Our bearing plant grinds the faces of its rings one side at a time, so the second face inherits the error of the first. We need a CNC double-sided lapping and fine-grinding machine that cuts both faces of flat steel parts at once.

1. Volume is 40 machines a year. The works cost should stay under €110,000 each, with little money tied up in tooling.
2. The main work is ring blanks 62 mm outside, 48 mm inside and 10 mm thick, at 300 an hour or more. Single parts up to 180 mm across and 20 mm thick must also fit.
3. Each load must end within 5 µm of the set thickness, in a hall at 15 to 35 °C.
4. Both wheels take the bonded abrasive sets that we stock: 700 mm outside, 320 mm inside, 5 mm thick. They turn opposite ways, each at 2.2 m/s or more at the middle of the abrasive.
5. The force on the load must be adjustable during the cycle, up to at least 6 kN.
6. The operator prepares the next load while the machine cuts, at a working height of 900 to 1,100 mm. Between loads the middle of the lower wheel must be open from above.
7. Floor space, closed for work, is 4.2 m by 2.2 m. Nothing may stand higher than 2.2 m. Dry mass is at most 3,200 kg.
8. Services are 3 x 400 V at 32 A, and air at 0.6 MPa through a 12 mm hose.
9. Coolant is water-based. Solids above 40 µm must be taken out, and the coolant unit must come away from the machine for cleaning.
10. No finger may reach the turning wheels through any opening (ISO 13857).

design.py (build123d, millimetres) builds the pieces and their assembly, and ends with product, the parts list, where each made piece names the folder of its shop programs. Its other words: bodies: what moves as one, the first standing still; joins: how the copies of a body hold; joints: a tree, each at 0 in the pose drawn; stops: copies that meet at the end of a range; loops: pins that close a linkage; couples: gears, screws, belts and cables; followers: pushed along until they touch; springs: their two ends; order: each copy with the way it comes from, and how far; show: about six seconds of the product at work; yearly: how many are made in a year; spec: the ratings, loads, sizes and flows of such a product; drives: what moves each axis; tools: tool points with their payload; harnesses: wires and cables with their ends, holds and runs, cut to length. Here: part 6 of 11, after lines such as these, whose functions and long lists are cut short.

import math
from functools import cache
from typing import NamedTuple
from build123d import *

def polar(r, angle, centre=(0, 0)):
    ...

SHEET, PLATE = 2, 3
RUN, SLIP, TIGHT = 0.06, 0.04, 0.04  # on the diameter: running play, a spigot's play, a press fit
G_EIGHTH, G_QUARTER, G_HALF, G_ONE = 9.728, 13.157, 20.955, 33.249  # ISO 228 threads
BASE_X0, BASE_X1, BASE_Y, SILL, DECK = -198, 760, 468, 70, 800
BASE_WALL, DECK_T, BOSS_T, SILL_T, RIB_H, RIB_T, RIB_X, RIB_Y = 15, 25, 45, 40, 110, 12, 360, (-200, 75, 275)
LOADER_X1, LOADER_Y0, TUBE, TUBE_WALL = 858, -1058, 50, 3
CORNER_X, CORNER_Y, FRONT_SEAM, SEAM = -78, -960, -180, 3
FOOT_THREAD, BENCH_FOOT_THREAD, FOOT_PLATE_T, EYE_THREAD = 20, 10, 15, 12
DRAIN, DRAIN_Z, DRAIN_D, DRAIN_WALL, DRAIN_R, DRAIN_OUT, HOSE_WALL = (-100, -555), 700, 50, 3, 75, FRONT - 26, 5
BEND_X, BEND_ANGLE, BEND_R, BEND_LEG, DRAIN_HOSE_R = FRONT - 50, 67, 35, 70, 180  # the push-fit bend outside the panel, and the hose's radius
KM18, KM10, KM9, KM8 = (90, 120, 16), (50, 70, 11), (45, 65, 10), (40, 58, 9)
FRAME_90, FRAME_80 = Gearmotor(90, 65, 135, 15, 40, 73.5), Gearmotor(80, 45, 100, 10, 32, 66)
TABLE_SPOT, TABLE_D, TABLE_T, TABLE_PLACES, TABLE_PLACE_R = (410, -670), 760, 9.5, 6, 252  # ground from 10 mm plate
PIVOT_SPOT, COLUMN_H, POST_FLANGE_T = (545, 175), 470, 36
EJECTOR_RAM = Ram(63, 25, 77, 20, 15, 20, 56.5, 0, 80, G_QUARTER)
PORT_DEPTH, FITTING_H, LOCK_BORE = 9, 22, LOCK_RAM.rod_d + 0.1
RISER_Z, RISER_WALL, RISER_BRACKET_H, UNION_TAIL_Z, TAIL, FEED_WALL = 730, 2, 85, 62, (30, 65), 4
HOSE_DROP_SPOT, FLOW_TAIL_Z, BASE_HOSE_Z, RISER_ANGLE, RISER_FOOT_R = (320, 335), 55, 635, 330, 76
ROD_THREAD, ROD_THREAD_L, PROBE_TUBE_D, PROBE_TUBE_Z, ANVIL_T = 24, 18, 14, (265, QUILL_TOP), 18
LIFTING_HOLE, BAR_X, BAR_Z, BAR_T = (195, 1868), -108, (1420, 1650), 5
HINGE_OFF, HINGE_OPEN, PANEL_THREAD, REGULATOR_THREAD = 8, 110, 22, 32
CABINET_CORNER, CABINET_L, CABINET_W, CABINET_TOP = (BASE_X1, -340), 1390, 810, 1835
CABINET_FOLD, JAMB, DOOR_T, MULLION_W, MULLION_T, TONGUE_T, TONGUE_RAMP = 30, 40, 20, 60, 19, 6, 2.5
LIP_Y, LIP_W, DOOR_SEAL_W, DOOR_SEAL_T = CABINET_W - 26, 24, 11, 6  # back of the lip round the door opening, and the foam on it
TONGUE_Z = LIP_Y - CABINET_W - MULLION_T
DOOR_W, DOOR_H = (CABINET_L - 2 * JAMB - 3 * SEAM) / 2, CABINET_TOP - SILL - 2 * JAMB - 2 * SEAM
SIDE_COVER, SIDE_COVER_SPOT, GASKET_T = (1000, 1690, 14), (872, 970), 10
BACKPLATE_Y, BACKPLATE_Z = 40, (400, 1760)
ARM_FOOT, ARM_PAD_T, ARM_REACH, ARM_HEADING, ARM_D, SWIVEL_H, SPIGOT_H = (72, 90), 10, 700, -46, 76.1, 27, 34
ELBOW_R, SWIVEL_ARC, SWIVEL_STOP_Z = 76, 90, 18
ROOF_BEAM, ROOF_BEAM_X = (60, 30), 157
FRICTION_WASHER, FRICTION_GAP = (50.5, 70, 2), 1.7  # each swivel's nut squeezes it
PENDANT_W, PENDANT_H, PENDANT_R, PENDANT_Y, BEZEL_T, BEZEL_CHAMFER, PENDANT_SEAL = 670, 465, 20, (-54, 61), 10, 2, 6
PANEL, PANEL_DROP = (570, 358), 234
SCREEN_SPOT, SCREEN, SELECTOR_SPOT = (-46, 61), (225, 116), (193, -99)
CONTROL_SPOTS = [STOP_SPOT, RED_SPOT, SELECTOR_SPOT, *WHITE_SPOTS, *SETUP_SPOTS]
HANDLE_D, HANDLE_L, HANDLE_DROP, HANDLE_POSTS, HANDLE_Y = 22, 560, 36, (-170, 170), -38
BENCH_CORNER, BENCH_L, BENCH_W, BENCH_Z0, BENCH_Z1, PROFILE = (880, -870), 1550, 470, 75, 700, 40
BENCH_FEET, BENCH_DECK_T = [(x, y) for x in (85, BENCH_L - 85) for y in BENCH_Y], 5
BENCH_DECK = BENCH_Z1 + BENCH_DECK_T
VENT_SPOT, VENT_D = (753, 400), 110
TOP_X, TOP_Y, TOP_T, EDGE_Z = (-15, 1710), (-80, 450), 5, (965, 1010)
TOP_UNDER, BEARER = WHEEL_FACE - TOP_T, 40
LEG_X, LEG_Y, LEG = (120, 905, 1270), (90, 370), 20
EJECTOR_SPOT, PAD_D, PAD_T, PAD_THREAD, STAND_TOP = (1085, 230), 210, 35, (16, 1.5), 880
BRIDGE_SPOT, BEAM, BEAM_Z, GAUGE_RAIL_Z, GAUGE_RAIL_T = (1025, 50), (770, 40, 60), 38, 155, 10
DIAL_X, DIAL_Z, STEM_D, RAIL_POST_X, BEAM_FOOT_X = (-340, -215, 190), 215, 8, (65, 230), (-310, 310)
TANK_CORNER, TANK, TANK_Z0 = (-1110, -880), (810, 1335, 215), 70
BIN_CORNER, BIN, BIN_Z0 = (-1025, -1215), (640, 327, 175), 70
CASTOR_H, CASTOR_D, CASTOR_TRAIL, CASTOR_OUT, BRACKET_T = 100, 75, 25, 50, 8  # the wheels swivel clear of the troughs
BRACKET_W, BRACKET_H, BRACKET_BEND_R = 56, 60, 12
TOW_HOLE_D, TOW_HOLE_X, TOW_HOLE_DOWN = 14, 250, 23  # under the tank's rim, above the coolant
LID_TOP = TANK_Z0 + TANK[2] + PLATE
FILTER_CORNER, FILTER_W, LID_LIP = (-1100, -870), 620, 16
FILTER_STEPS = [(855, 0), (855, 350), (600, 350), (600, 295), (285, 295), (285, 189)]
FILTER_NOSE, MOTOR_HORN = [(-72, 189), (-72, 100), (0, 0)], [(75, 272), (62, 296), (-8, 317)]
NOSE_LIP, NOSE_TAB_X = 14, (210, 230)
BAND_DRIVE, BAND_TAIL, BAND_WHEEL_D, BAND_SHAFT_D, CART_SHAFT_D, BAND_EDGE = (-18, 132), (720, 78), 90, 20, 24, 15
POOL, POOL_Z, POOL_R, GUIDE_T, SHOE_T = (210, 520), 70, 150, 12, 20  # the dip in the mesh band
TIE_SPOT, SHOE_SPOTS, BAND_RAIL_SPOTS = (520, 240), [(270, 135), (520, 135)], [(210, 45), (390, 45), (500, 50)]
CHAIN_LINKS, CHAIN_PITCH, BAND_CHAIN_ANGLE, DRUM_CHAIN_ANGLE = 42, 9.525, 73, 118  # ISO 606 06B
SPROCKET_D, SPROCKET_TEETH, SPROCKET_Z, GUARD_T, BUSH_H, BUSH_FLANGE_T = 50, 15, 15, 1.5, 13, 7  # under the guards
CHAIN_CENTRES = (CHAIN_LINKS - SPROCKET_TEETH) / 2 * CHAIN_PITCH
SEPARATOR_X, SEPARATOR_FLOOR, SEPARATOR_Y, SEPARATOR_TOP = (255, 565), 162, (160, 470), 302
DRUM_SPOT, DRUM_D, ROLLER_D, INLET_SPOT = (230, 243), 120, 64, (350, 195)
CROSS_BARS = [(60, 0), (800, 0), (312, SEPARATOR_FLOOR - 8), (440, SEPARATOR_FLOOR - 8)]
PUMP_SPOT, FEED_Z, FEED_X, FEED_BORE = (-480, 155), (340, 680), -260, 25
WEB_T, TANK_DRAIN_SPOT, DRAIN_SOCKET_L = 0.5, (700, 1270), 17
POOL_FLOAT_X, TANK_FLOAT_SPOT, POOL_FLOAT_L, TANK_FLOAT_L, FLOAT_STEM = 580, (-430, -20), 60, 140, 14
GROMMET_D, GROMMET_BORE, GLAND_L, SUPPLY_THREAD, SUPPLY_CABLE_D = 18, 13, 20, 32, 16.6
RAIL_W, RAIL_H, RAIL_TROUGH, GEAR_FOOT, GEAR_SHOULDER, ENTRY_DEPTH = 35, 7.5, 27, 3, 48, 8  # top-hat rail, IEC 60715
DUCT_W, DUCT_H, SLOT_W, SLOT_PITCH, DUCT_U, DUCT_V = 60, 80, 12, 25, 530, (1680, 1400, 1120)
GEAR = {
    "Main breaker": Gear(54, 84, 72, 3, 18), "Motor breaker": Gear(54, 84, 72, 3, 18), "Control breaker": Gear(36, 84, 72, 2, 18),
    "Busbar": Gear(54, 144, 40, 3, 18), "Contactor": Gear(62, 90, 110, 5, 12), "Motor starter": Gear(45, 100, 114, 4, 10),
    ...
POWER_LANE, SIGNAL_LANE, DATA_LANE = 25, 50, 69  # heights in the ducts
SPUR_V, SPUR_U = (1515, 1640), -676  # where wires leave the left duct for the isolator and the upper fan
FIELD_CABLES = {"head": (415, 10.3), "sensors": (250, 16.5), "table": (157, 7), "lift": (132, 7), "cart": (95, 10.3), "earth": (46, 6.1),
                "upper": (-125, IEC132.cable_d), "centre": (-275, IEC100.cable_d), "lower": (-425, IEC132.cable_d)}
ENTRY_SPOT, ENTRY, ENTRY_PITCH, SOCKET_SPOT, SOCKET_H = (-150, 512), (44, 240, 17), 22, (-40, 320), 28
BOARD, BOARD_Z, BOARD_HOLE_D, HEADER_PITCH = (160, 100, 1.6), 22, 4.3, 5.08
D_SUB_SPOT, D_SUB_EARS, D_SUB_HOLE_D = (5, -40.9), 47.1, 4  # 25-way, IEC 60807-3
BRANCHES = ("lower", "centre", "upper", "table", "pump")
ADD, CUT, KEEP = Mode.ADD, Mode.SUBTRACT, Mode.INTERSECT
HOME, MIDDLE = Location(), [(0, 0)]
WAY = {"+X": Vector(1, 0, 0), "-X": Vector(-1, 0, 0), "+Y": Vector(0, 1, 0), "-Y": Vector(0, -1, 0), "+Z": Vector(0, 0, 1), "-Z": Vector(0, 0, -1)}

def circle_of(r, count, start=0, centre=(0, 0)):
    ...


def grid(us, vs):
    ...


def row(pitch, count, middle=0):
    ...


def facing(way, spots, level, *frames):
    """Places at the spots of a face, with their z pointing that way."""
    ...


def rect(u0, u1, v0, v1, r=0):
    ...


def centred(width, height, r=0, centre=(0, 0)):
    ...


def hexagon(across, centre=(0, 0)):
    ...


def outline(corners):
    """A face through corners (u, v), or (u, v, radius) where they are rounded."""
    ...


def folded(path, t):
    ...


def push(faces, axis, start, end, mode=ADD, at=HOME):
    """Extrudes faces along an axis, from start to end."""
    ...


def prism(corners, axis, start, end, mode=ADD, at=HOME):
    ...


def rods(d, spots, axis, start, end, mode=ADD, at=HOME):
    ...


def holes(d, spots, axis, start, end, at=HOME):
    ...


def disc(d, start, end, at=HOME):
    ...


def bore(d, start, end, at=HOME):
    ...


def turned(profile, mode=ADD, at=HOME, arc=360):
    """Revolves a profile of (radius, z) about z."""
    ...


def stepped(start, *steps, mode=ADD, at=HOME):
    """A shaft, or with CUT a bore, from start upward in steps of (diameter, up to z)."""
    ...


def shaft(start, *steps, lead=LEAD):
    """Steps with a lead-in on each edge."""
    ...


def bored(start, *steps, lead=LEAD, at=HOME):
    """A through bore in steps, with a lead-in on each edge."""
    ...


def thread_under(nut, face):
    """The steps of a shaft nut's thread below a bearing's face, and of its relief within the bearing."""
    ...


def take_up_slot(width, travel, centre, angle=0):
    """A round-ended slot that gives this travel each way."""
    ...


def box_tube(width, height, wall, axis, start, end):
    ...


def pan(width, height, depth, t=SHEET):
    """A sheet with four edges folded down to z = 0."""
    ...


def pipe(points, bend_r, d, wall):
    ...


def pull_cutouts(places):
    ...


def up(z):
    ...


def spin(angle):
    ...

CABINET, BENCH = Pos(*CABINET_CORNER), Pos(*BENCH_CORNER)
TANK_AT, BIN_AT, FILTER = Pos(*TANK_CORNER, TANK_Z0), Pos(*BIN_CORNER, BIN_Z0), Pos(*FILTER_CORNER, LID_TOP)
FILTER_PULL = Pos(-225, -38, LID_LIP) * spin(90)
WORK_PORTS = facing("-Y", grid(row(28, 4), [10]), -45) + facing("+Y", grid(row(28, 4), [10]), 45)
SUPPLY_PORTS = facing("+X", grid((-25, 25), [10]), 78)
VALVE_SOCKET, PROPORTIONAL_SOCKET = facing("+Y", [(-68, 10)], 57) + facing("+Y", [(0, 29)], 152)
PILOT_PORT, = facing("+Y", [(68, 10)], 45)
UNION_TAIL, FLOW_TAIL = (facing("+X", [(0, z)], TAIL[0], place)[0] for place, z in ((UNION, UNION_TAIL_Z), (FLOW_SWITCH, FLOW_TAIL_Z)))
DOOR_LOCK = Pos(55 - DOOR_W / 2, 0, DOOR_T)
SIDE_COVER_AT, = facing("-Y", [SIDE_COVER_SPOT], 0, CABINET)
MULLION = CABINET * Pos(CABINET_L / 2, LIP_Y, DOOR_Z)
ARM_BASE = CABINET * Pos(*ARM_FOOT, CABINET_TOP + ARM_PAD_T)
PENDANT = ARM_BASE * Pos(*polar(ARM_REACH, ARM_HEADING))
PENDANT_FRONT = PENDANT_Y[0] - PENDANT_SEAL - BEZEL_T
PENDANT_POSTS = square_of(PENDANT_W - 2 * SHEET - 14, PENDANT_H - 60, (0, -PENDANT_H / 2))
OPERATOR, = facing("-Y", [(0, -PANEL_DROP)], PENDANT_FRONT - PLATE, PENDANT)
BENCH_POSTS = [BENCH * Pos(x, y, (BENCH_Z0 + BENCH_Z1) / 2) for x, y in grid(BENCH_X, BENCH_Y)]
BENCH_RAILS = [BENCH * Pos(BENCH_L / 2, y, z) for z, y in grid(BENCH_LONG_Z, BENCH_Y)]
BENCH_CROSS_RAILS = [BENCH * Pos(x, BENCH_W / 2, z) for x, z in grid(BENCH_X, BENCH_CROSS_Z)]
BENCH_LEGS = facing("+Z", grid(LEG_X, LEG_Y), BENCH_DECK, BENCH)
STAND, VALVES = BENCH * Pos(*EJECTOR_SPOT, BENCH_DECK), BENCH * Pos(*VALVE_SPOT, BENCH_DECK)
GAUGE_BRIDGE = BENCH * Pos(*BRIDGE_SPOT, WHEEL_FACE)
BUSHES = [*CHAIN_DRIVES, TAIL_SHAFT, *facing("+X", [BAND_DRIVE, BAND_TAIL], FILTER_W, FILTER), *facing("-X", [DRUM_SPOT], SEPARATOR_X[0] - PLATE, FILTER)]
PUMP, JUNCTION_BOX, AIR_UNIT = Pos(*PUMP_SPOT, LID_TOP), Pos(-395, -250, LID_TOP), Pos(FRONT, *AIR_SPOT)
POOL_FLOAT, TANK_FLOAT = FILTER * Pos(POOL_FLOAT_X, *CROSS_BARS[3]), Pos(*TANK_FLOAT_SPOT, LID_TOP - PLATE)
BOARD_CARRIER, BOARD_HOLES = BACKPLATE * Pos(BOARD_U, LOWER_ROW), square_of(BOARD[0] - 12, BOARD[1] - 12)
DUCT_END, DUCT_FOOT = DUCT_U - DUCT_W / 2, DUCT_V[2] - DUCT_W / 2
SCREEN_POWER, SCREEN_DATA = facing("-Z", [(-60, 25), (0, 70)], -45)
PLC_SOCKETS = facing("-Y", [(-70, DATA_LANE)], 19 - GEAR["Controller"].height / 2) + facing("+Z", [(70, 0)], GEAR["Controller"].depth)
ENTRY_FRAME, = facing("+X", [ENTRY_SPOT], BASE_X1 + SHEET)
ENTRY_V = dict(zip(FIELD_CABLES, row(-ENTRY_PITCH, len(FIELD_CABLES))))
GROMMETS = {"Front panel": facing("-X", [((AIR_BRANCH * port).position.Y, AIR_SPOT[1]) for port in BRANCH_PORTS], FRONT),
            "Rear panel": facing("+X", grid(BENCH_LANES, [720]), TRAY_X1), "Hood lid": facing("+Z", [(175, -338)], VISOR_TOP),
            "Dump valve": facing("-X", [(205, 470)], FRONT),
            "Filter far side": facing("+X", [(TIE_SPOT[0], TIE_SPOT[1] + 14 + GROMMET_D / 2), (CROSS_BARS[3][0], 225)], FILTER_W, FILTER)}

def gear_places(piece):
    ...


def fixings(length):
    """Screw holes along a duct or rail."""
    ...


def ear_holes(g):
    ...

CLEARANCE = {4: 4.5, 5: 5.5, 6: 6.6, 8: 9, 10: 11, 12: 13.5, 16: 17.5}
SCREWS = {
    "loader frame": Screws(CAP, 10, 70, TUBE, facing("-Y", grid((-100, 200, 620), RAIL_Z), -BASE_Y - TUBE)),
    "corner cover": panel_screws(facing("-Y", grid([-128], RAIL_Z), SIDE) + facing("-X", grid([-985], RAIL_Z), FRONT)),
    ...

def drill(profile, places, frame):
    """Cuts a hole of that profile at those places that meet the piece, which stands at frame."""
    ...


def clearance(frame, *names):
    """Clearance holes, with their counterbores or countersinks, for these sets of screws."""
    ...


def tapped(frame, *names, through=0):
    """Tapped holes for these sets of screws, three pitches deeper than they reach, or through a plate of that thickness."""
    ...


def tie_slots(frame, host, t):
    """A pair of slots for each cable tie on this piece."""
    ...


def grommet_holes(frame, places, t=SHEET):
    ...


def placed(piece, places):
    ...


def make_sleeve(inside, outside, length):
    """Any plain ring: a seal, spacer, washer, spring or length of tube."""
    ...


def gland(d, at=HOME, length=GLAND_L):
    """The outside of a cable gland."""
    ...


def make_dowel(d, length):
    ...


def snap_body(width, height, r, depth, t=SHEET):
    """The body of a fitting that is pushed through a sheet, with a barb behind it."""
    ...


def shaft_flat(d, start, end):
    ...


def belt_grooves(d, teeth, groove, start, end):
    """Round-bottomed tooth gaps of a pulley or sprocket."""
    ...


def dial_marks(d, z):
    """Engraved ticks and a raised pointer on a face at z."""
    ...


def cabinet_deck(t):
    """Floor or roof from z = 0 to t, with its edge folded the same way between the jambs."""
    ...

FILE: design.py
def make_cabinet_roof():
    with BuildPart() as part:
        cabinet_deck(-SHEET)
        holes(104, [ARM_FOOT], "Z", -SHEET, 0)
        clearance(CABINET * up(CABINET_TOP), "mullion head")
    return part.part


def make_mullion():
    """Both doors shut against it; it comes out to let the backplate pass"""
    x, half = MULLION_W / 2, DOOR_H / 2 - SEAM
    with BuildPart() as part:
        prism(folded([(x, -MULLION_T), (x, 0), (-x, 0), (-x, -MULLION_T)], SHEET), "Z", -half, half)
        tapped(MULLION, "mullion", "mullion head")
    return part.part


def make_door_seal():
    """The doors' edges sink a third of the way into it"""
    x, z, face = CABINET_L / 2 - JAMB, DOOR_H / 2 + SEAM, SHEET + DOOR_SEAL_T
    foot, head = LIP_W - z, z - LIP_W
    with BuildPart() as part:
        prism([(PLATE, 1 - z, PLATE), (PLATE, foot), (0, foot), (0, head), (SHEET, head), (SHEET, z - 1, SHEET), (face, z - 1), (face, 1 - z)], "X", 1 - x, x - 1)
        for side in (-1, 1):
            prism(rect(side * DOOR_SEAL_W, side * (x - DOOR_SEAL_W), DOOR_SEAL_W - z, z - DOOR_SEAL_W), "Y", 0, face, CUT)
            prism(rect(side * DOOR_SEAL_W, side * x, -z, z), "Y", 0, SHEET, CUT)
    return part.part


def make_cabinet_door():
    with BuildPart() as part:
        pan(DOOR_W, DOOR_H, DOOR_T)
        bore(PANEL_THREAD + 0.5, -SHEET, 0, DOOR_LOCK)
    return part.part


def make_lock_barrel():
    with BuildPart() as part:
        stepped(TONGUE_Z + 0.1, (PANEL_THREAD, 0), (30, 5))
        bore(12.1, TONGUE_Z, 5)
    return part.part


def make_lock_knob():
    """Turns only with a double-bit cabinet key"""
    with BuildPart() as part:
        stepped(TONGUE_Z, (12, 5.1), (26, 12))
        bore(16, 6, 12)
        disc(5, 6, 12)
        prism(centred(2, 12), "Z", 6, 11)
        prism(centred(8, 8, 1), "Z", TONGUE_Z - TONGUE_T + 0.2, TONGUE_Z)
        bore(5, TONGUE_Z - TONGUE_T, TONGUE_Z + 10)
    return part.part


def make_lock_tongue():
    """Reaches behind the mullion, and its ramp draws the door onto the seal"""
    with BuildPart() as part:
        prism(rect(-40, 10, -10, 10, 5), "Z", -TONGUE_T, 0)
        chamfer(part.edges().group_by(Axis.Z)[-1], TONGUE_RAMP)
        prism(centred(8.2, 8.2, 0.5), "Z", -TONGUE_T, 0, CUT)
    return part.part


def make_side_cover():
    with BuildPart() as part:
        pan(*SIDE_COVER)
    return part.part


COVER_STRIP_W = 20
COVER_STRIPS = facing("+Z", grid([0], row(SIDE_COVER[1] - 4 * SHEET - COVER_STRIP_W, 2)), GASKET_T, SIDE_COVER_AT)


def make_cover_strip():
    """Welded into the side cover for its screws"""
    with BuildPart() as part:
        prism(centred(SIDE_COVER[0] - 40, COVER_STRIP_W), "Z", 0, SIDE_COVER[2] - SHEET)
        tapped(COVER_STRIPS[0], "side cover", through=SIDE_COVER[2])
    return part.part


def make_cover_gasket():
    with BuildPart() as part:
        prism(centred(*SIDE_COVER[:2], 4), "Z", 0, GASKET_T)
        prism(centred(SIDE_COVER[0] - 48, SIDE_COVER[1] - 48, 4), "Z", 0, GASKET_T, CUT)
        drill(rect(0, 4, -SHEET - GASKET_T, 0), SCREWS["side cover"].places, SIDE_COVER_AT)
    return part.part


def make_backplate_stud():
    with BuildPart() as part:
        disc(25, SHEET - BACKPLATE_Y - PLATE, -PLATE)
        tapped(SCREWS["backplate"].places[0], "backplate")
    return part.part


BACKPLATE_SCREWS = ("inverter", "transformer", "din rails", "ducts")


def make_backplate():
    face = BACKPLATE_Y + PLATE
    with BuildPart() as part:
        prism(folded([(CABINET_L - 100, face - 25), (CABINET_L - 100, face), (100, face), (100, face - 25)], PLATE), "Z", *BACKPLATE_Z)
        tie_slots(CABINET, "Backplate", PLATE)
        clearance(CABINET, "backplate")
        tapped(CABINET, *BACKPLATE_SCREWS)
    return part.part


FAN_TERMINALS = facing("-X", grid(row(7.5, 3), [-55]), -87)


def make_filter_fan():
    with BuildPart() as part:
        prism(centred(204, 204, 8), "Z", 0, 8)
        snap_body(177, 177, 2, 25)
        disc(160, -85, -25)
        prism(rect(-87, -70, -14, 14), "Z", -65, -45)
        drill(rect(0, 2, -6, 0), FAN_TERMINALS, HOME)
        bore(154, -85, 2)
        push([outline(centred(170, 7, 0, (0, y))) for y in row(14, 12)], "Z", 2, 8, CUT)
    return part.part


SWITCH_STEM = -45, (PANEL_THREAD, -30), (PANEL_THREAD - 1.2, -26), (PANEL_THREAD, 0)


def make_rotary_switch(side):
    with BuildPart() as part:
        prism(centred(side, side, 4), "Z", 0, 4)
        stepped(*SWITCH_STEM, (0.6 * side, 12))
        prism(centred(10, 0.8 * side, 4), "Z", 12, 28)
    return part.part


# ---------------------------------------------------------------- switchgear
def gear_terminals(g, side, frame=HOME):
    """The mouths of the upper (1) or lower (-1) terminals, from the left."""
    return facing("+Y" if side > 0 else "-Y", grid(row(g.pitch, g.poles), [g.level]), side * g.height / 2, frame)


def entry_d(g):
    return min(7, round(0.7 * g.pitch))


def screw_terminals(g, face):
    """Wire entries in both edges, and the wells of their screws in the face."""
    drill(rect(0, entry_d(g) / 2, -ENTRY_DEPTH, 0), gear_terminals(g, 1) + gear_terminals(g, -1), HOME)
    holes(entry_d(g), grid(row(g.pitch, g.poles), row(g.height - 12, 2)), "Z", face - 4, face + 4)


def rail_claws(width):
    """The groove by which a unit snaps over both flanges of the rail."""
    half = [(RAIL_W / 2 - 0.6, GEAR_FOOT), (RAIL_W / 2 - 0.6, RAIL_H - 1), (RAIL_W / 2, RAIL_H - 1), (RAIL_W / 2, RAIL_H)]
    prism(half + [(-y, z) for y, z in half[::-1]], "X", -width / 2, width / 2, CUT)


def gear_case(g):
    prism(centred(g.width, g.height, 1), "Z", GEAR_FOOT, GEAR_SHOULDER)
    screw_terminals(g, GEAR_SHOULDER)
    if g.depth > GEAR_SHOULDER:
        prism(centred(g.width, g.height - 38, 1), "Z", GEAR_SHOULDER, g.depth)
    rail_claws(g.width)


def data_sockets(places):
    for place in places:
        prism(centred(12, 7), "Z", -12, 0, CUT, place)  # RJ45


def make_din_rail(length):
    edge, web, flange = RAIL_W / 2, RAIL_TROUGH / 2, RAIL_H - 1
    with BuildPart() as part:
        prism(folded([(-edge, flange), (-web, flange), (-web, 0), (web, 0), (web, flange), (edge, flange)], 1), "X", 0, length)
        holes(CLEARANCE[5], fixings(length), "Z", 0, 1)
    return part.part


def make_duct(length, side=0):
    """Drawn with its lid on. An upright duct has its fingers broken out on one side, where the level ones meet it."""
    y, lid = DUCT_W / 2, DUCT_H - 7
    with BuildPart() as part:
        prism(rect(1 - y, y - 1, 0, lid), "X", 0, length)
        prism(rect(-y, y, lid, DUCT_H, 1), "X", 0, length)
        prism(rect(PLATE - y, y - PLATE, SHEET, DUCT_H - SHEET), "X", 0, length, CUT)
        push([outline(rect(x - SLOT_W / 2, x + SLOT_W / 2, 15, lid)) for x in range(SLOT_PITCH, int(length) - SLOT_W, SLOT_PITCH)], "Y", -y, y, CUT)
        if side:
            push([outline(centred(DUCT_W, DUCT_W, 0, (v - DUCT_FOOT, side * y))) for v in DUCT_V], "Z", SHEET, lid, CUT)
            prism(centred(2 * SLOT_PITCH, DUCT_W, 0, (SPUR_V[0] - DUCT_FOOT, -side * y)), "Z", SHEET, lid, CUT)
        holes(CLEARANCE[5], fixings(length), "Z", 0, SHEET)
    return part.part


def cut_to_length(make, table, *names, **more):
    return placed(make(table[names[0]][0], **more), [table[name][1] for name in names])


def make_terminals(g):
    """Feed-through terminals between two end clamps."""
    with BuildPart() as part:
        gear_case(g)
        push([outline(centred(0.4, g.height, 0, (x, 0))) for x in row(g.pitch, g.poles + 1)], "Z", g.depth - 1, g.depth, CUT)
    return part.part


def make_breaker(g):
    with BuildPart() as part:
        gear_case(g)
        prism([(-4, g.depth), (6, g.depth), (12, g.depth + 9), (7, g.depth + 10)], "X", 4 - g.width / 2, g.width / 2 - 4)
    return part.part


def make_busbar(g):
    """A three-phase comb with its feeder terminals; its pins are pushed into the breakers' sprung upper terminals."""
    edge, left = GEAR["Motor breaker"].height / 2, -g.width / 2
    with BuildPart() as part:
        prism(rect(left, left + len(BRANCHES) * g.width, edge, edge + 12), "Z", 2 * g.level - g.depth, g.depth)
        prism(rect(left, -left, edge, g.height / 2), "Z", 2 * g.level - g.depth, g.depth)
        rods(entry_d(g), [(g.pitch * (k - 1), g.level) for k in range(len(BRANCHES) * g.poles)], "Y", edge - ENTRY_DEPTH, edge)
        screw_terminals(g, g.depth)
    return part.part


def make_relay(g):
    """A contactor, relay or module, with the window of its indicator."""
    with BuildPart() as part:
        gear_case(g)
        prism(centred(g.width / 2, 12, 1), "Z", g.depth - 2, g.depth, CUT)
    return part.part


def make_starter(g):
    """Its dial sets the motor's rated current."""
    with BuildPart() as part:
        gear_case(g)
        disc(14, g.depth, g.depth + 3)
        prism(centred(14, 1.5), "Z", g.depth + 1, g.depth + 3, CUT)
    return part.part


def make_power_supply(g):
    with BuildPart() as part:
        gear_case(g)
        push([outline(rect(x - 1.5, x + 1.5, GEAR_SHOULDER + 8, g.depth - 8)) for x in row(7, 6)], "Y", -g.height / 2, g.height / 2, CUT)
    return part.part


def make_controller(g):
    with BuildPart() as part:
        gear_case(g)
        push([outline(centred(g.width - 50, 5, 1, (-10, y))) for y in (-22, 22)], "Z", g.depth - 1, g.depth, CUT)
        data_sockets(PLC_SOCKETS)
    return part.part


def gear_ears(g):
    prism(centred(g.width, g.height + 32, 4), "Z", 0, 4)
    holes(CLEARANCE[5], ear_holes(g), "Z", 0, 4)


def make_transformer(g):
    """Its feet straddle the rail."""
    with BuildPart() as part:
        gear_ears(g)
        prism(centred(g.width, 70), "Z", 4, g.depth)
        prism(centred(96, g.height - 10, 20), "Z", GEAR_SHOULDER + 6, g.depth - 24)
        prism(centred(g.poles * g.pitch + 8, g.height, 1), "Z", 4, GEAR_SHOULDER - 6)
        prism(centred(g.width, RAIL_W + 10), "Z", 0, RAIL_H + 2, CUT)
        screw_terminals(g, GEAR_SHOULDER - 6)
    return part.part


def bus_sockets(g, frame=HOME):
    return facing("+Y", grid(row(4 * SLOT_PITCH, 2), [DATA_LANE]), g.height / 2, frame)


def make_inverter(g):
    with BuildPart() as part:
        gear_ears(g)
        prism(centred(g.width, g.height, 4), "Z", 4, g.depth)
        prism(centred(70, 0.4 * g.height, 4, (0, 0.2 * g.height)), "Z", g.depth, g.depth + 8)
        push([outline(centred(6, 45, 0, (x, 35))) for x in row(12, 9)], "Y", -g.height / 2, g.height / 2, CUT)
        screw_terminals(g, g.depth)
        data_sockets(bus_sockets(g))
    return part.part


def switchgear(make, piece):
    return placed(make(GEAR[piece]), gear_places(piece))


def make_isolator_block(g):
    """Three poles and an earth terminal; it snaps into the groove of the handle's stem."""
    with BuildPart() as part:
        prism(centred(g.width, g.height, 3), "Z", g.level - g.depth / 2, g.level + g.depth / 2)
        stepped(*SWITCH_STEM, mode=CUT)
        screw_terminals(g, g.level - g.depth / 2)
    return part.part


def make_board_carrier():
    """Two ribs bear the board behind its connectors."""
    with BuildPart() as part:
        prism(centred(BOARD[0] + 6, BOARD[1] + 4, 4), "Z", GEAR_FOOT, 14)
        rods(9, BOARD_HOLES, "Z", 14, BOARD_Z)
        push([outline(centred(BOARD[0] - 40, 3, 0, (0, y))) for y in (-34, 34)], "Z", 14, BOARD_Z)
        rail_claws(BOARD[0] + 6)
        tapped(BOARD_CARRIER, "board")
    return part.part


def make_interface_board():
    """Fuses and shares out the head's cable, shows its signals, quenches its valves and passes on the probe's IO-Link line."""
    with BuildPart() as part:
        prism(centred(*BOARD[:2], 3), "Z", 0, BOARD[2])
        holes(BOARD_HOLE_D, BOARD_HOLES, "Z", 0, BOARD[2])
        holes(D_SUB_HOLE_D, circle_of(D_SUB_EARS / 2, 2, 0, D_SUB_SPOT), "Z", 0, BOARD[2])
    return part.part


def make_entry_frame():
    """Its slit rubber inserts close round each cable."""
    width, height, depth = ENTRY
    with BuildPart() as part:
        prism(centred(width, height, 6), "Z", 0, 5)
        prism(centred(width, height - 32, 3), "Z", 5, depth)
        for name, (_, d) in FIELD_CABLES.items():
            holes(d, [(0, ENTRY_V[name])], "Z", 0, depth)
        clearance(ENTRY_FRAME, "entry frame")
    return part.part


# ---------------------------------------------------------------- pendant
def make_arm_pad():
    with BuildPart() as part:
        prism(centred(170, 106, 8), "Z", -ARM_PAD_T, 0)
        bore(KM10[1] + 4, -ARM_PAD_T, 0)
        tapped(ARM_BASE, "arm swivel")
    return part.part


def make_roof_beam():
    """Spans the roof under the arm pad's inner edge; the end wall carries the outer one"""
    with BuildPart() as part:
        box_tube(*ROOF_BEAM, TUBE_WALL, "Y", SHEET, CABINET_W - 2 * SHEET)
    return part.part


def make_swivel_flange():
    with BuildPart() as part:
        stepped(0, (108, 8), (78, SWIVEL_H))
        bore(KM10[0] + 2, 0, SWIVEL_H)
        clearance(ARM_BASE, "arm swivel")
        tapped(ARM_BASE, "swivel stops")
    return part.part


STOP_FLOOR = 21
STOP_SLOTS = {k * SWIVEL_ARC / 2: rect(*ends, SWIVEL_STOP_Z - 5, SWIVEL_STOP_Z + 5, 3.5) for k, ends in enumerate(((-4, 20), (-20, 20), (-20, 4)))}


def make_friction_washer():
    return make_sleeve(*FRICTION_WASHER)


def make_arm_spigot():
    """A set screw in the flange runs in its groove and ends the swing."""
    with BuildPart() as part:
        shaft(-KM10[2] - 4, *thread_under(KM10, 0), (KM10[0] + 2 - RUN, SWIVEL_H), (80, SPIGOT_H))
        bored(-KM10[2] - 4, (36, SPIGOT_H))
        for angle, slot in STOP_SLOTS.items():
            prism(slot, "X", STOP_FLOOR, 30, CUT, spin(angle))
    return part.part


def make_arm_tube():
    return make_sleeve(ARM_D - 6, ARM_D, ARM_REACH - 2 * ELBOW_R)


def make_arm_elbow():
    with BuildPart() as part:
        with BuildSketch():
            Circle(ARM_D / 2)
            Circle(ARM_D / 2 - 3, mode=CUT)
        revolve(axis=Axis((ELBOW_R, 0, 0), (0, 1, 0)), revolution_arc=90)
    return part.part


def pendant_outline(inset=0):
    return centred(PENDANT_W - 2 * inset, PENDANT_H - 2 * inset, PENDANT_R - inset, (0, -PENDANT_H / 2))


def make_pendant_body():
    with BuildPart() as part:
        prism(pendant_outline(), "Y", *PENDANT_Y)
        prism(pendant_outline(SHEET), "Y", *PENDANT_Y, CUT)
        prism(centred(0.5, 4 * SHEET, 0, (0, -PENDANT_H)), "Y", *PENDANT_Y, CUT)  # root gap of the seam weld
        bore(KM10[1] + 4, -SHEET, 0)
        clearance(PENDANT, "pendant swivel", "handle")
    return part.part


def make_pendant_post():
    with BuildPart() as part:
        prism(centred(14, 14), "Y", PENDANT_Y[0] - PENDANT_SEAL, PENDANT_Y[1] + PENDANT_SEAL)
        tapped(PENDANT * Pos(PENDANT_POSTS[0][0], 0, PENDANT_POSTS[0][1]), "bezel", "pendant back")
    return part.part


def make_pendant_seal():
    with BuildPart() as part:
        prism(pendant_outline(-2), "Y", 0, PENDANT_SEAL)
        prism(pendant_outline(SHEET), "Y", 0, PENDANT_SEAL, CUT)
    return part.part


def make_pendant_bezel():
    with BuildPart() as part:
        prism(pendant_outline(), "Y", PENDANT_FRONT, PENDANT_FRONT + BEZEL_T)
        chamfer(part.faces().sort_by(Axis.Y)[0].edges(), BEZEL_CHAMFER)
        prism(centred(PANEL[0] - 32, PANEL[1] - 32, 8, (0, -PANEL_DROP)), "Y", PENDANT_FRONT, 0, CUT)
        clearance(PENDANT, "bezel")
        tapped(PENDANT, "operator panel")
    return part.part


def make_pendant_back():
    start = PENDANT_Y[1] + PENDANT_SEAL
    with BuildPart() as part:
        prism(pendant_outline(), "Y", start, start + PLATE)
        clearance(PENDANT, "pendant back")
    return part.part


def make_operator_panel():
    with BuildPart() as part:
        prism(centred(*PANEL, 4), "Z", -PLATE, 0)
        prism(centred(241, 141, 2, SCREEN_SPOT), "Z", -PLATE, 0, CUT)
        holes(PANEL_THREAD + 0.5, CONTROL_SPOTS, "Z", -PLATE, 0)  # IEC 60947-5-1
        clearance(OPERATOR, "operator panel", "touch screen")
    return part.part


def make_touch_screen():
    with BuildPart() as part:
        prism(centred(274, 166, 6, SCREEN_SPOT), "Z", 0, 9)
        prism(centred(240, 140, 2, SCREEN_SPOT), "Z", -45, 0)
        prism(centred(*SCREEN, 0, SCREEN_SPOT), "Z", 6, 9, CUT)
        data_sockets([SCREEN_DATA])
        tapped(OPERATOR, "touch screen")
    return part.part


def make_screen_glass():
    with BuildPart() as part:
        prism(centred(*SCREEN, 0, SCREEN_SPOT), "Z", 6, 8.5)
    return part.part


def make_push_button():
    with BuildPart() as part:
        stepped(-45, (PANEL_THREAD, 0), (30, 8), (23, 12))
    return part.part


def make_stop_button():
    with BuildPart() as part:
        stepped(-45, (PANEL_THREAD, 0), (30, 8), (20, 18))
        turned([(0, 18), (20, 18), (20, 30, 8), (0, 30)])
    return part.part


def make_handle_bar():
    return make_dowel(HANDLE_D + TIGHT / 2, HANDLE_L)


def make_handle_post():
    with BuildPart() as part:
        prism([(-15, 0), (-15, -6, 10), (-44, -HANDLE_DROP + 6, 12), (-38, -HANDLE_DROP - 17, 12), (-5, -HANDLE_DROP - 17, 12), (15, -18, 10), (15, 0)], "X", -20, 20)
        holes(HANDLE_D, [(-24, -HANDLE_DROP)], "X", -20, 20)
        tapped(PENDANT * Pos(HANDLE_POSTS[0], HANDLE_Y, -PENDANT_H), "handle")
    return part.part


# ---------------------------------------------------------------- bench
def slotted_profile(axis, length):
    """40 x 40 aluminium profile with four 8 mm T-slots and a core hole for M8."""
    half = PROFILE / 2
    side = [(half, 4), (half - 4, 4), (half - 4, 10), (half - 7, 10), (half - 12, 4)]
    slot = outline(side + [(u, -v) for u, v in side[::-1]])
    prism(centred(PROFILE, PROFILE, 4), axis, -length / 2, length / 2)
    push([spin(angle) * slot for angle in range(0, 360, 90)], axis, -length / 2, length / 2, CUT)
    holes(6.8, MIDDLE, axis, -length / 2, length / 2)


def make_bench_post():
    with BuildPart() as part:
        slotted_profile("Z", BENCH_Z1 - BENCH_Z0)
        clearance(BENCH_POSTS[0], "bench rails", "bench ends")
    return part.part


def make_bench_rail():
    """One drilling serves below, for the feet, and above, for the deck."""
    with BuildPart() as part:
        slotted_profile("X", BENCH_L - 2 * PROFILE)
        holes(BENCH_FOOT_THREAD, [(x - BENCH_L / 2, 0) for x, y in BENCH_FEET[::2]], "Z", -PROFILE / 2, 8)
        tapped(BENCH_RAILS[2], "bench rails", "bench deck")
    return part.part


def make_bench_cross_rail():
    with BuildPart() as part:
        slotted_profile("Y", BENCH_W - 2 * PROFILE)
        tapped(BENCH_CROSS_RAILS[0], "bench ends")
    return part.part


def make_bench_panel(width, height, vent=False):
    """Infill for an opening of that size; its edges stand in the slots, its corners are notched."""
    with BuildPart() as part:
        prism(centred(width + 23.6, height - 0.4), "Z", -SHEET, 0)
        prism(centred(width - 0.4, height + 8), "Z", -SHEET, 0)
        prism(centred(width / 4, height + 24, 0, (width / 4, 0)), "Z", -SHEET, 0)
        prism(centred(width / 4, height + 24, 0, (-width / 4, 0)), "Z", -SHEET, 0)
        if vent:
            holes(VENT_D, [(VENT_SPOT[0] - BENCH_L / 2, VENT_SPOT[1] - (BENCH_Z0 + BENCH_Z1) / 2)], "Z", -SHEET, 0)
    return part.part


def make_bench_front_panel():
    return make_bench_panel(BENCH_L - 2 * PROFILE, BENCH_OPENING, True)


def make_bench_end_panel():
    return make_bench_panel(BENCH_W - 2 * PROFILE, BENCH_OPENING - 2 * PROFILE)


def make_panel_strip(length):
    """Rubber wedge that clamps an infill panel in a post's slot"""
    half = PROFILE / 2
    with BuildPart() as part:
        prism([(half - 11, SHEET - 4), (half + 4, SHEET - 4), (half + 4, 7), (half, 7), (half, 4), (half - 4, 4), (half - 4, 6), (half - 7, 4), (half - 11, 3)],
              "Z", -length / 2, length / 2)
    return part.part


def make_round_vent():
    with BuildPart() as part:
        disc(VENT_D + 14, 0, 3)
        snap_body(VENT_D, VENT_D, VENT_D / 2, 10)
        bore(VENT_D - 4, -10, 0)
        push([outline(centred(2 * math.sqrt(48 ** 2 - y ** 2), 6, 0, (0, y))) for y in row(12, 7)], "Z", 0, 3, CUT)
    return part.part


def make_bench_deck():
    with BuildPart() as part:
        prism(rect(PROFILE, BENCH_L - PROFILE, 10, BENCH_W - 10, 4), "Z", 0, BENCH_DECK_T)
        tie_slots(BENCH * up(BENCH_Z1), "Bench deck", BENCH_DECK_T)
        clearance(BENCH * up(BENCH_Z1), "bench deck", "bench legs")
        tapped(BENCH * up(BENCH_Z1), "ejector stand", "valve block")
    return part.part


def make_bench_leg():
    with BuildPart() as part:
        prism(centred(LEG, LEG), "Z", 0, TOP_UNDER - BEARER - BENCH_DECK)
        tapped(BENCH_LEGS[0], "bench legs")
    return part.part


def make_top_bearer():
    with BuildPart() as part:
        box_tube(BEARER, BEARER, 2, "X", 0, BENCH_L)
    return part.part


def make_leg_brace():
    with BuildPart() as part:
        box_tube(LEG, 60, 2, "X", 0, LEG_X[1] - LEG_X[0] - LEG)
    return part.part


def make_bench_top():
    """Its tongue lies in the loader's rim and meets the rotary table."""
    y0, y1, x1 = TOP_Y[0] + TOP_T, TOP_Y[1] - TOP_T, TOP_X[1] - TOP_T
    with BuildPart() as part:
        prism([(-170, y0), (x1, y0), (x1, y1), (TOP_X[0], y1), (TOP_X[0], y1 - 45), (-170, y1 - 45)], "Z", 0, TOP_T)
        holes(TABLE_D + 6, [(TABLE_SPOT[0] - BENCH_CORNER[0], TABLE_SPOT[1] - BENCH_CORNER[1])], "Z", 0, TOP_T)
        holes(PAD_D + 2, [EJECTOR_SPOT], "Z", 0, TOP_T)
    return part.part


def make_edge_bar(length):
    with BuildPart() as part:
        prism(centred(TOP_T, EDGE_Z[1] - EDGE_Z[0]), "X", 0, length)
    return part.part


def make_top_edge():
    return make_edge_bar(TOP_X[1] - TOP_X[0])


def make_top_end_edge():
    return make_edge_bar(TOP_Y[1] - TOP_Y[0] - 2 * TOP_T)


def make_top_apron():
    y = TOP_Y[0] + TOP_T
    with BuildPart() as part:
        prism(folded([(TOP_X[0], y), (320, y), (320, LEG_Y[0] - BEARER / 2)], SHEET), "Z", -215, 0)
    return part.part


def make_ejector_stand():
    top = STAND_TOP - BENCH_DECK - BAR_T
    with BuildPart() as part:
        prism(folded([(-170, 0), (-120, 0), (-75, top), (75, top), (120, 0), (170, 0)], BAR_T), "Y", -55, 55)
        bore(EJECTOR_RAM.rod_d + 10, top, top + BAR_T)
        clearance(STAND, "ejector stand", "ejector")
    return part.part


def make_ejector_pad():
    """Thicker than its stroke and the bench top together, so that no gap opens under its rim"""
    with BuildPart() as part:
        shaft(-PAD_T, (PAD_D, 0), lead=0.5)
        bore(PAD_THREAD[0], -PAD_T, ROD_THREAD_L + 5 - PAD_T)
    return part.part


def manifold(stations, ports):
    prism(centred(156, 90, 3), "Z", 0, 20)
    for x in row(28, 4)[:stations]:
        prism([(-55, 20), (55, 20), (55, 62), (20, 62), (20, 48), (-55, 48)], "X", x - 12, x + 12)
    disc(12, -12, 0, VALVE_SOCKET)
    for port in ports:
        bore(G_QUARTER, -PORT_DEPTH, 0, port)
    clearance(VALVES, "valve block")


BLOCK_PORTS, ISLAND_PORTS = [*WORK_PORTS[:2], SUPPLY_PORTS[1]], [*WORK_PORTS, SUPPLY_PORTS[1], PILOT_PORT]


def make_valve_block():
    with BuildPart() as part:
        manifold(1, BLOCK_PORTS)
    return part.part


def make_valve_island():
    """The swing's valve has a coil for each way and a closed centre, so the head stands as soon as its button is let go"""
    x = WORK_PORTS[0].position.X
    with BuildPart() as part:
        manifold(len(SERVICES), ISLAND_PORTS)
        prism(rect(-55, -20, 48, 62), "X", x - 12, x + 12)
        stepped(0, (18, 48), (12, 60), at=SUPPLY_PORTS[0])  # the pressure switch
        prism(hexagon(17), "Z", 0, 8, at=SUPPLY_PORTS[0])
    return part.part


def stem_holes(d, start, end):
    holes(d, grid(DIAL_X, [0]), "Z", start, end)


def beam_casting(stock=0):
    length, width, height = BEAM
    prism(centred(length, width), "Z", BEAM_Z - stock, BEAM_Z + height + stock)
    for side in (-1, 1):
        prism(centred(length - 110, height - 24, 8, (0, BEAM_Z + height / 2)), "Y", side * (width / 2 - 2.5) - 2.5, side * (width / 2 - 2.5) + 2.5, CUT)


def make_gauge_beam():
    """The straightedge of the bridge that measures the wheels' flatness."""
    with BuildPart() as part:
        beam_casting()
        stem_holes(9, BEAM_Z, BEAM_Z + BEAM[2])
        tapped(GAUGE_BRIDGE, "beam feet", "gauge rail")
    return part.part


def make_beam_foot():
    with BuildPart() as part:
        prism(centred(36, 80, 4), "Z", 0, BEAM_Z)
        clearance(GAUGE_BRIDGE * Pos(BEAM_FOOT_X[0], 0), "beam feet")
    return part.part


def make_beam_block(x0, x1):
    with BuildPart() as part:
        prism(rect(x0, x1, -18, 18, 3), "Z", BEAM_Z + BEAM[2], GAUGE_RAIL_Z)
        stem_holes(9, BEAM_Z, GAUGE_RAIL_Z)
        clearance(GAUGE_BRIDGE, "gauge rail")
    return part.part


def make_gauge_block():
    return make_beam_block(-360, -42)


def make_rail_post():
    return make_sleeve(CLEARANCE[6], 20, GAUGE_RAIL_Z - BEAM_Z - BEAM[2])


def make_gauge_rail():
    with BuildPart() as part:
        prism(centred(BEAM[0], 32, 0, (-15, 0)), "Z", GAUGE_RAIL_Z, GAUGE_RAIL_Z + GAUGE_RAIL_T)
        stem_holes(STEM_D, GAUGE_RAIL_Z, GAUGE_RAIL_Z + GAUGE_RAIL_T)
        clearance(GAUGE_BRIDGE, "gauge rail")
        tapped(GAUGE_BRIDGE, "dial stems")
    return part.part


def make_dial_gauge():
    with BuildPart() as part:
        turned([(0, -10), (27, -10), (27, 6), (29, 6), (29, 14), (26, 14), (26, 12), (0, 12)])
        dial_marks(52, 12)
        rods(STEM_D, MIDDLE, "Y", -65, 42)
        rods(4, MIDDLE, "Y", -DIAL_Z, 0)
    return part.part


# ---------------------------------------------------------------- coolant cart
def trough_walls(size):
    return [(0, size[2]), (0, 0), (size[0], 0), (size[0], size[2])]

def make_tank_trough():
    width, length, height = TANK
    with BuildPart() as part:
        prism(folded([(28, height), *trough_walls(TANK), (width - 28, height)], PLATE), "Y", SHEET, length - SHEET)
        holes(20, [TANK_DRAIN_SPOT], "Z", 0, PLATE)
        tapped(TANK_AT, "tank lid")
    return part.part


def make_bin_trough():
    with BuildPart() as part:
        prism(folded(trough_walls(BIN), PLATE), "Y", SHEET, BIN[1] - SHEET)
    return part.part


def make_trough_end(size, tow_holes=()):
    with BuildPart() as part:
        prism(rect(0, size[0], 0, size[2], 2 * PLATE), "Y", 0, SHEET)
        for x in tow_holes:
            holes(TOW_HOLE_D, [(size[0] / 2 + x, size[2] - TOW_HOLE_DOWN)], "Y", 0, SHEET)
    return part.part


def make_tank_end():
    return make_trough_end(TANK, (-TOW_HOLE_X, TOW_HOLE_X))


def make_bin_end():
    return make_trough_end(BIN)


def make_tank_lid():
    with BuildPart() as part:
        prism(rect(0, TANK[0], 0, TANK[1], 4), "Z", 0, PLATE)
        prism(rect(40, FILTER_W - 20, 100, 780, 15), "Z", 0, PLATE, CUT)
        holes(130, [(PUMP_SPOT[0] - TANK_CORNER[0], PUMP_SPOT[1] - TANK_CORNER[1])], "Z", 0, PLATE)
        bore(G_EIGHTH, 0, PLATE, (TANK_AT * up(TANK[2])).inverse() * TANK_FLOAT)
        tie_slots(TANK_AT * up(TANK[2]), "Tank lid", PLATE)
        clearance(TANK_AT * up(TANK[2]), "tank lid", "filter")
        tapped(TANK_AT * up(TANK[2]), "pump", "junction box")
    return part.part


def make_castor_bracket():
    half, inside = BRACKET_W / 2, CASTOR_OUT - BRACKET_T
    with BuildPart() as part:
        prism([(-half, 0), (CASTOR_OUT, 0, BRACKET_BEND_R + BRACKET_T), (CASTOR_OUT, BRACKET_H), (inside, BRACKET_H), (inside, BRACKET_T, BRACKET_BEND_R),
               (-half, BRACKET_T)], "Y", -half, half)
        bore(13, 0, BRACKET_T)
    return part.part


def make_castor_fork():
    axle = (-CASTOR_TRAIL, CASTOR_D / 2)
    with BuildPart() as part:
        prism([(axle[0] - 16, axle[1] - 12, 9), (axle[0] + 10, axle[1] - 12, 9), (26, CASTOR_H - 16), (-26, CASTOR_H - 16)], "Y", -18, 18)
        prism(rect(-60, 60, 0, CASTOR_H - 20), "Y", -15, 15, CUT)
        stepped(CASTOR_H - 16, (56, CASTOR_H - 6), (40, CASTOR_H), (12, CASTOR_H + 20))
        rods(10, [axle], "Y", -22, 22)
    return part.part


def make_castor_wheel():
    with BuildPart() as part:
        turned([(5.05, -14.8), (12, -14.8), (12, -7), (27, -7), (27, -13), (CASTOR_D / 2, -13, 5), (CASTOR_D / 2, 13, 5), (27, 13), (27, 7), (12, 7),
                (12, 14.8), (5.05, 14.8)])
    return part.part


def make_drain_boss():
    with BuildPart() as part:
        stepped(0, (27, DRAIN_SOCKET_L), (25, DRAIN_SOCKET_L + 4))
        bore(G_HALF, 0, DRAIN_SOCKET_L - PORT_DEPTH)
        prism(hexagon(10), "Z", DRAIN_SOCKET_L - 2, DRAIN_SOCKET_L + 4, CUT)
    return part.part


def make_float_switch(length):
    """Screwed in from below; its float works a reed contact in the stem"""
    with BuildPart() as part:
        stepped(-length, (12, 2 - length), (8, 0), (G_EIGHTH, FLOAT_STEM))
        turned([(0, 3 - length), (12.5, 3 - length, 5), (12.5, 31 - length, 5), (0, 31 - length)])
        prism(hexagon(14), "Z", -6, 0)
    return part.part


PUMP_LEAD, = facing("-Z", [(0, 84)], 125 - GLAND_L)


def make_pump():
    outlet = [(0, FEED_Z[0] - LID_TOP)]
    with BuildPart() as part:
        stepped(-190, (124, -145), (60, 0), (180, 10), (90, 80), (130, 245))
        prism(centred(70, 70, 6, (0, 160)), "Y", 0, 100)
        gland(18, PUMP_LEAD * up(-GLAND_L))
        rods(38, outlet, "X", 0, 80)
        rods(FEED_BORE, outlet, "X", 80, 120)
        holes(19, outlet, "X", 0, 120)
        bore(30, -190, 65)
        clearance(PUMP, "pump")
    return part.part


def make_hose(points, bend_r, inside, wall):
    with BuildPart() as part:
        pipe(points, bend_r, inside + 2 * wall, wall)
    return part.part


def make_drain_bend():
    """Pulls off the drain elbow when the cart is rolled away."""
    r, mouth, (z, x) = DRAIN_D / 2, BEND_X - DRAIN_OUT, polar(BEND_LEG, BEND_ANGLE)
    with BuildPart() as part:
        pipe([(0, 0, mouth), (0, 0, 0), (x, 0, z)], BEND_R, DRAIN_D, 2)
        turned([(r - 1, mouth), (r, mouth), (r, mouth - 23), (r + 4, mouth - 23), (r + 4, mouth + 0.5), (r - 1, mouth + 0.5)])
    return part.part


INLET, BEND_CORNER = (FILTER * Pos(FILTER_W - 25, *INLET_SPOT)).position, Vector(BEND_X, DRAIN[1], DRAIN_Z)
DRAIN_FALL = Vector(BEND_X, INLET.Y, INLET.Z) - BEND_CORNER
DRAIN_BEND = Plane(BEND_CORNER, DRAIN_FALL, WAY["-X"]).location
BEND_SPIGOT = DRAIN_BEND * Rot(0, BEND_ANGLE, 0)
DRAIN_RUN = [*[tuple((BEND_SPIGOT * up(z)).position) for z in (BEND_LEG - 42, DRAIN_FALL.length / math.sin(math.radians(BEND_ANGLE)))], tuple(INLET)]
FEED_RUN = [(PUMP_SPOT[0] + 85, PUMP_SPOT[1], FEED_Z[0]), (FEED_X, PUMP_SPOT[1], FEED_Z[0]), (FEED_X, PUMP_SPOT[1], FEED_Z[1] - 25)]
BASE_RUN = [(BASE_X0 + BASE_WALL + 2, PUMP_SPOT[1], FEED_Z[1]), (40, PUMP_SPOT[1], FEED_Z[1]), (260, PIVOT_SPOT[1], BASE_HOSE_Z), (*PIVOT_SPOT, BASE_HOSE_Z),
            (*PIVOT_SPOT, RISER_Z + 35)]
HEAD_RUN = [tuple(UNION_TAIL.position), (*HOSE_DROP_SPOT, UNION_TAIL.position.Z), (*HOSE_DROP_SPOT, FLOW_TAIL.position.Z), tuple(FLOW_TAIL.position)]
FEED_CLIPS = [*facing("+X", [FEED_RUN[0][1:]], FEED_RUN[0][0] + 15), Pos(*FEED_RUN[-1]) * up(-15) * spin(180), *facing("+X", [BASE_RUN[0][1:]], BASE_RUN[0][0] + 15),
              Pos(*BASE_RUN[-1]) * up(-22), UNION_TAIL * up(15), FLOW_TAIL * up(15)]


def make_hose_clip(d):
    with BuildPart() as part:
        turned(rect(d / 2, d / 2 + 0.8, -6, 6))
        prism(rect(d / 2 + 0.2, d / 2 + 10, -10, 10, 2), "Z", -6, 6)
    return part.part


def make_filter_side(near):
    """The near side rises to a horn that carries the band's gearmotor."""
    frame = FILTER * Pos(0 if near else FILTER_W - PLATE, 0)
    with BuildPart() as part:
        prism(FILTER_STEPS + (MOTOR_HORN if near else []) + FILTER_NOSE, "X", 0, PLATE)
        holes(BAND_SHAFT_D + 6, [BAND_DRIVE, BAND_TAIL], "X", 0, PLATE)
        if near:
            holes(16, [polar(CHAIN_CENTRES, BAND_CHAIN_ANGLE, BAND_DRIVE)], "X", 0, PLATE)
        else:
            prism(take_up_slot(DRAIN_D + 2 * HOSE_WALL + 6, 150, (INLET_SPOT[0], INLET_SPOT[1] + 150), 90), "X", 0, PLATE, CUT)
            grommet_holes(frame, GROMMETS["Filter far side"], PLATE)
        clearance(frame, "cart motors", "filter sides")
        tapped(frame, "bushes", "chain guards")
    return part.part


def make_filter_near_side():
    return make_filter_side(True)


def make_filter_far_side():
    return make_filter_side(False)


def make_filter_cover():
    with BuildPart() as part:
        prism(folded(FILTER_STEPS[2:], SHEET), "X", PLATE, FILTER_W - PLATE)
        prism(rect(SEPARATOR_X[0] - 25, FILTER_W, 0, SEPARATOR_Y[1] + 5), "Z", 0, SEPARATOR_TOP, CUT)
    return part.part


def make_filter_back():
    y, z = FILTER_STEPS[1]
    with BuildPart() as part:
        prism(folded([(y, 0), (y, z), (y - 20, z)], SHEET), "X", PLATE, FILTER_W - PLATE)
    return part.part


def make_paper_lid():
    with BuildPart() as part:
        pan(FILTER_W + 4 * SHEET, FILTER_STEPS[1][0] - FILTER_STEPS[2][0] + 4 * SHEET, LID_LIP)
        pull_cutouts([FILTER_PULL])
    return part.part


def make_filter_sill():
    """Two stand on the tank's lid, and two bear the separator and the pool's float"""
    with BuildPart() as part:
        prism(rect(PLATE, FILTER_W - PLATE, -20, 20), "Z", 0, 8)
        holes(G_EIGHTH, [(POOL_FLOAT_X, 0)], "Z", 0, 8)
        tapped(FILTER * Pos(0, *CROSS_BARS[0]), "filter")
        tapped(FILTER * Pos(0, *CROSS_BARS[2]), "separator")
    return part.part


def make_nose_bar():
    y, z = FILTER_NOSE[0]
    with BuildPart() as part:
        prism(folded([(y + 60, z), (y, z), (y, z - NOSE_LIP)], SHEET), "X", PLATE, FILTER_W - PLATE)
        prism(folded([(y + 60, z), (y, z), (y, z - 2 * NOSE_LIP)], SHEET), "X", *NOSE_TAB_X)
    return part.part


def make_drip_plate():
    """Leads what drips from the nose over the sill and into the opening in the tank's lid."""
    with BuildPart() as part:
        prism(folded([(-58, 84), (-12, 22), (110, 10), (110, -10)], SHEET), "X", PLATE, FILTER_W - PLATE)
        for start, end in ((0, 35), (FILTER_W - 35, FILTER_W)):
            prism(rect(start, end, 100, 120), "Z", -10, 20, CUT)
    return part.part


def make_flange_bush():
    with BuildPart() as part:
        push(outline([(0, -48, 8), (24, 0, 18), (0, 48, 8), (-24, 0, 18)]).faces(), "Z", 0, BUSH_FLANGE_T)
        disc(36, 0, BUSH_H)
        bore(BAND_SHAFT_D, 0, BUSH_H)
        clearance(BUSHES[0], "bushes")
    return part.part


def make_cart_shaft(span, driven):
    """Runs in two flange bushes span apart; a driven one has an end with a flat for its sprocket."""
    with BuildPart() as part:
        stepped(-span - BUSH_H, (BAND_SHAFT_D - RUN, 0.3 - span), (CART_SHAFT_D, -0.3), (BAND_SHAFT_D - RUN, SPROCKET_Z))
        if driven:
            disc(FRAME_80.shaft_d, SPROCKET_Z, SPROCKET_Z + 14)
            shaft_flat(FRAME_80.shaft_d, SPROCKET_Z, SPROCKET_Z + 14)
    return part.part


def make_band_drive_shaft():
    return make_cart_shaft(FILTER_W, True)


def make_band_tail_shaft():
    return make_cart_shaft(FILTER_W, False)


def make_band_wheel():
    with BuildPart() as part:
        disc(BAND_WHEEL_D, -4, 4)
        belt_grooves(BAND_WHEEL_D, 22, 8.5, -4, 4)
        bore(CART_SHAFT_D + 0.2, -4, 4)
    return part.part


# The mesh sags between its wheels to form the pool
BAND_RUN = [(*BAND_DRIVE, BAND_WHEEL_D / 2), (*BAND_RAIL_SPOTS[0], 20), (*BAND_TAIL, BAND_WHEEL_D / 2), *[(y, POOL_Z + POOL_R, -POOL_R) for y in POOL[::-1]]]


def make_band_shoe():
    """The pool's side: it lies on the paper's edge, and holds paper and band down"""
    r = POOL_R - 2 - WEB_T
    with BuildPart() as part:
        prism(centred(POOL[1] - POOL[0] + 2 * r, 2 * r, r, (sum(POOL) / 2, POOL_Z + POOL_R)), "X", 0, SHOE_T)
        prism(rect(0, FILTER_STEPS[0][0], 0, 148), "X", 0, SHOE_T, KEEP)
        holes(6, SHOE_SPOTS, "X", 0, SHOE_T)
    return part.part
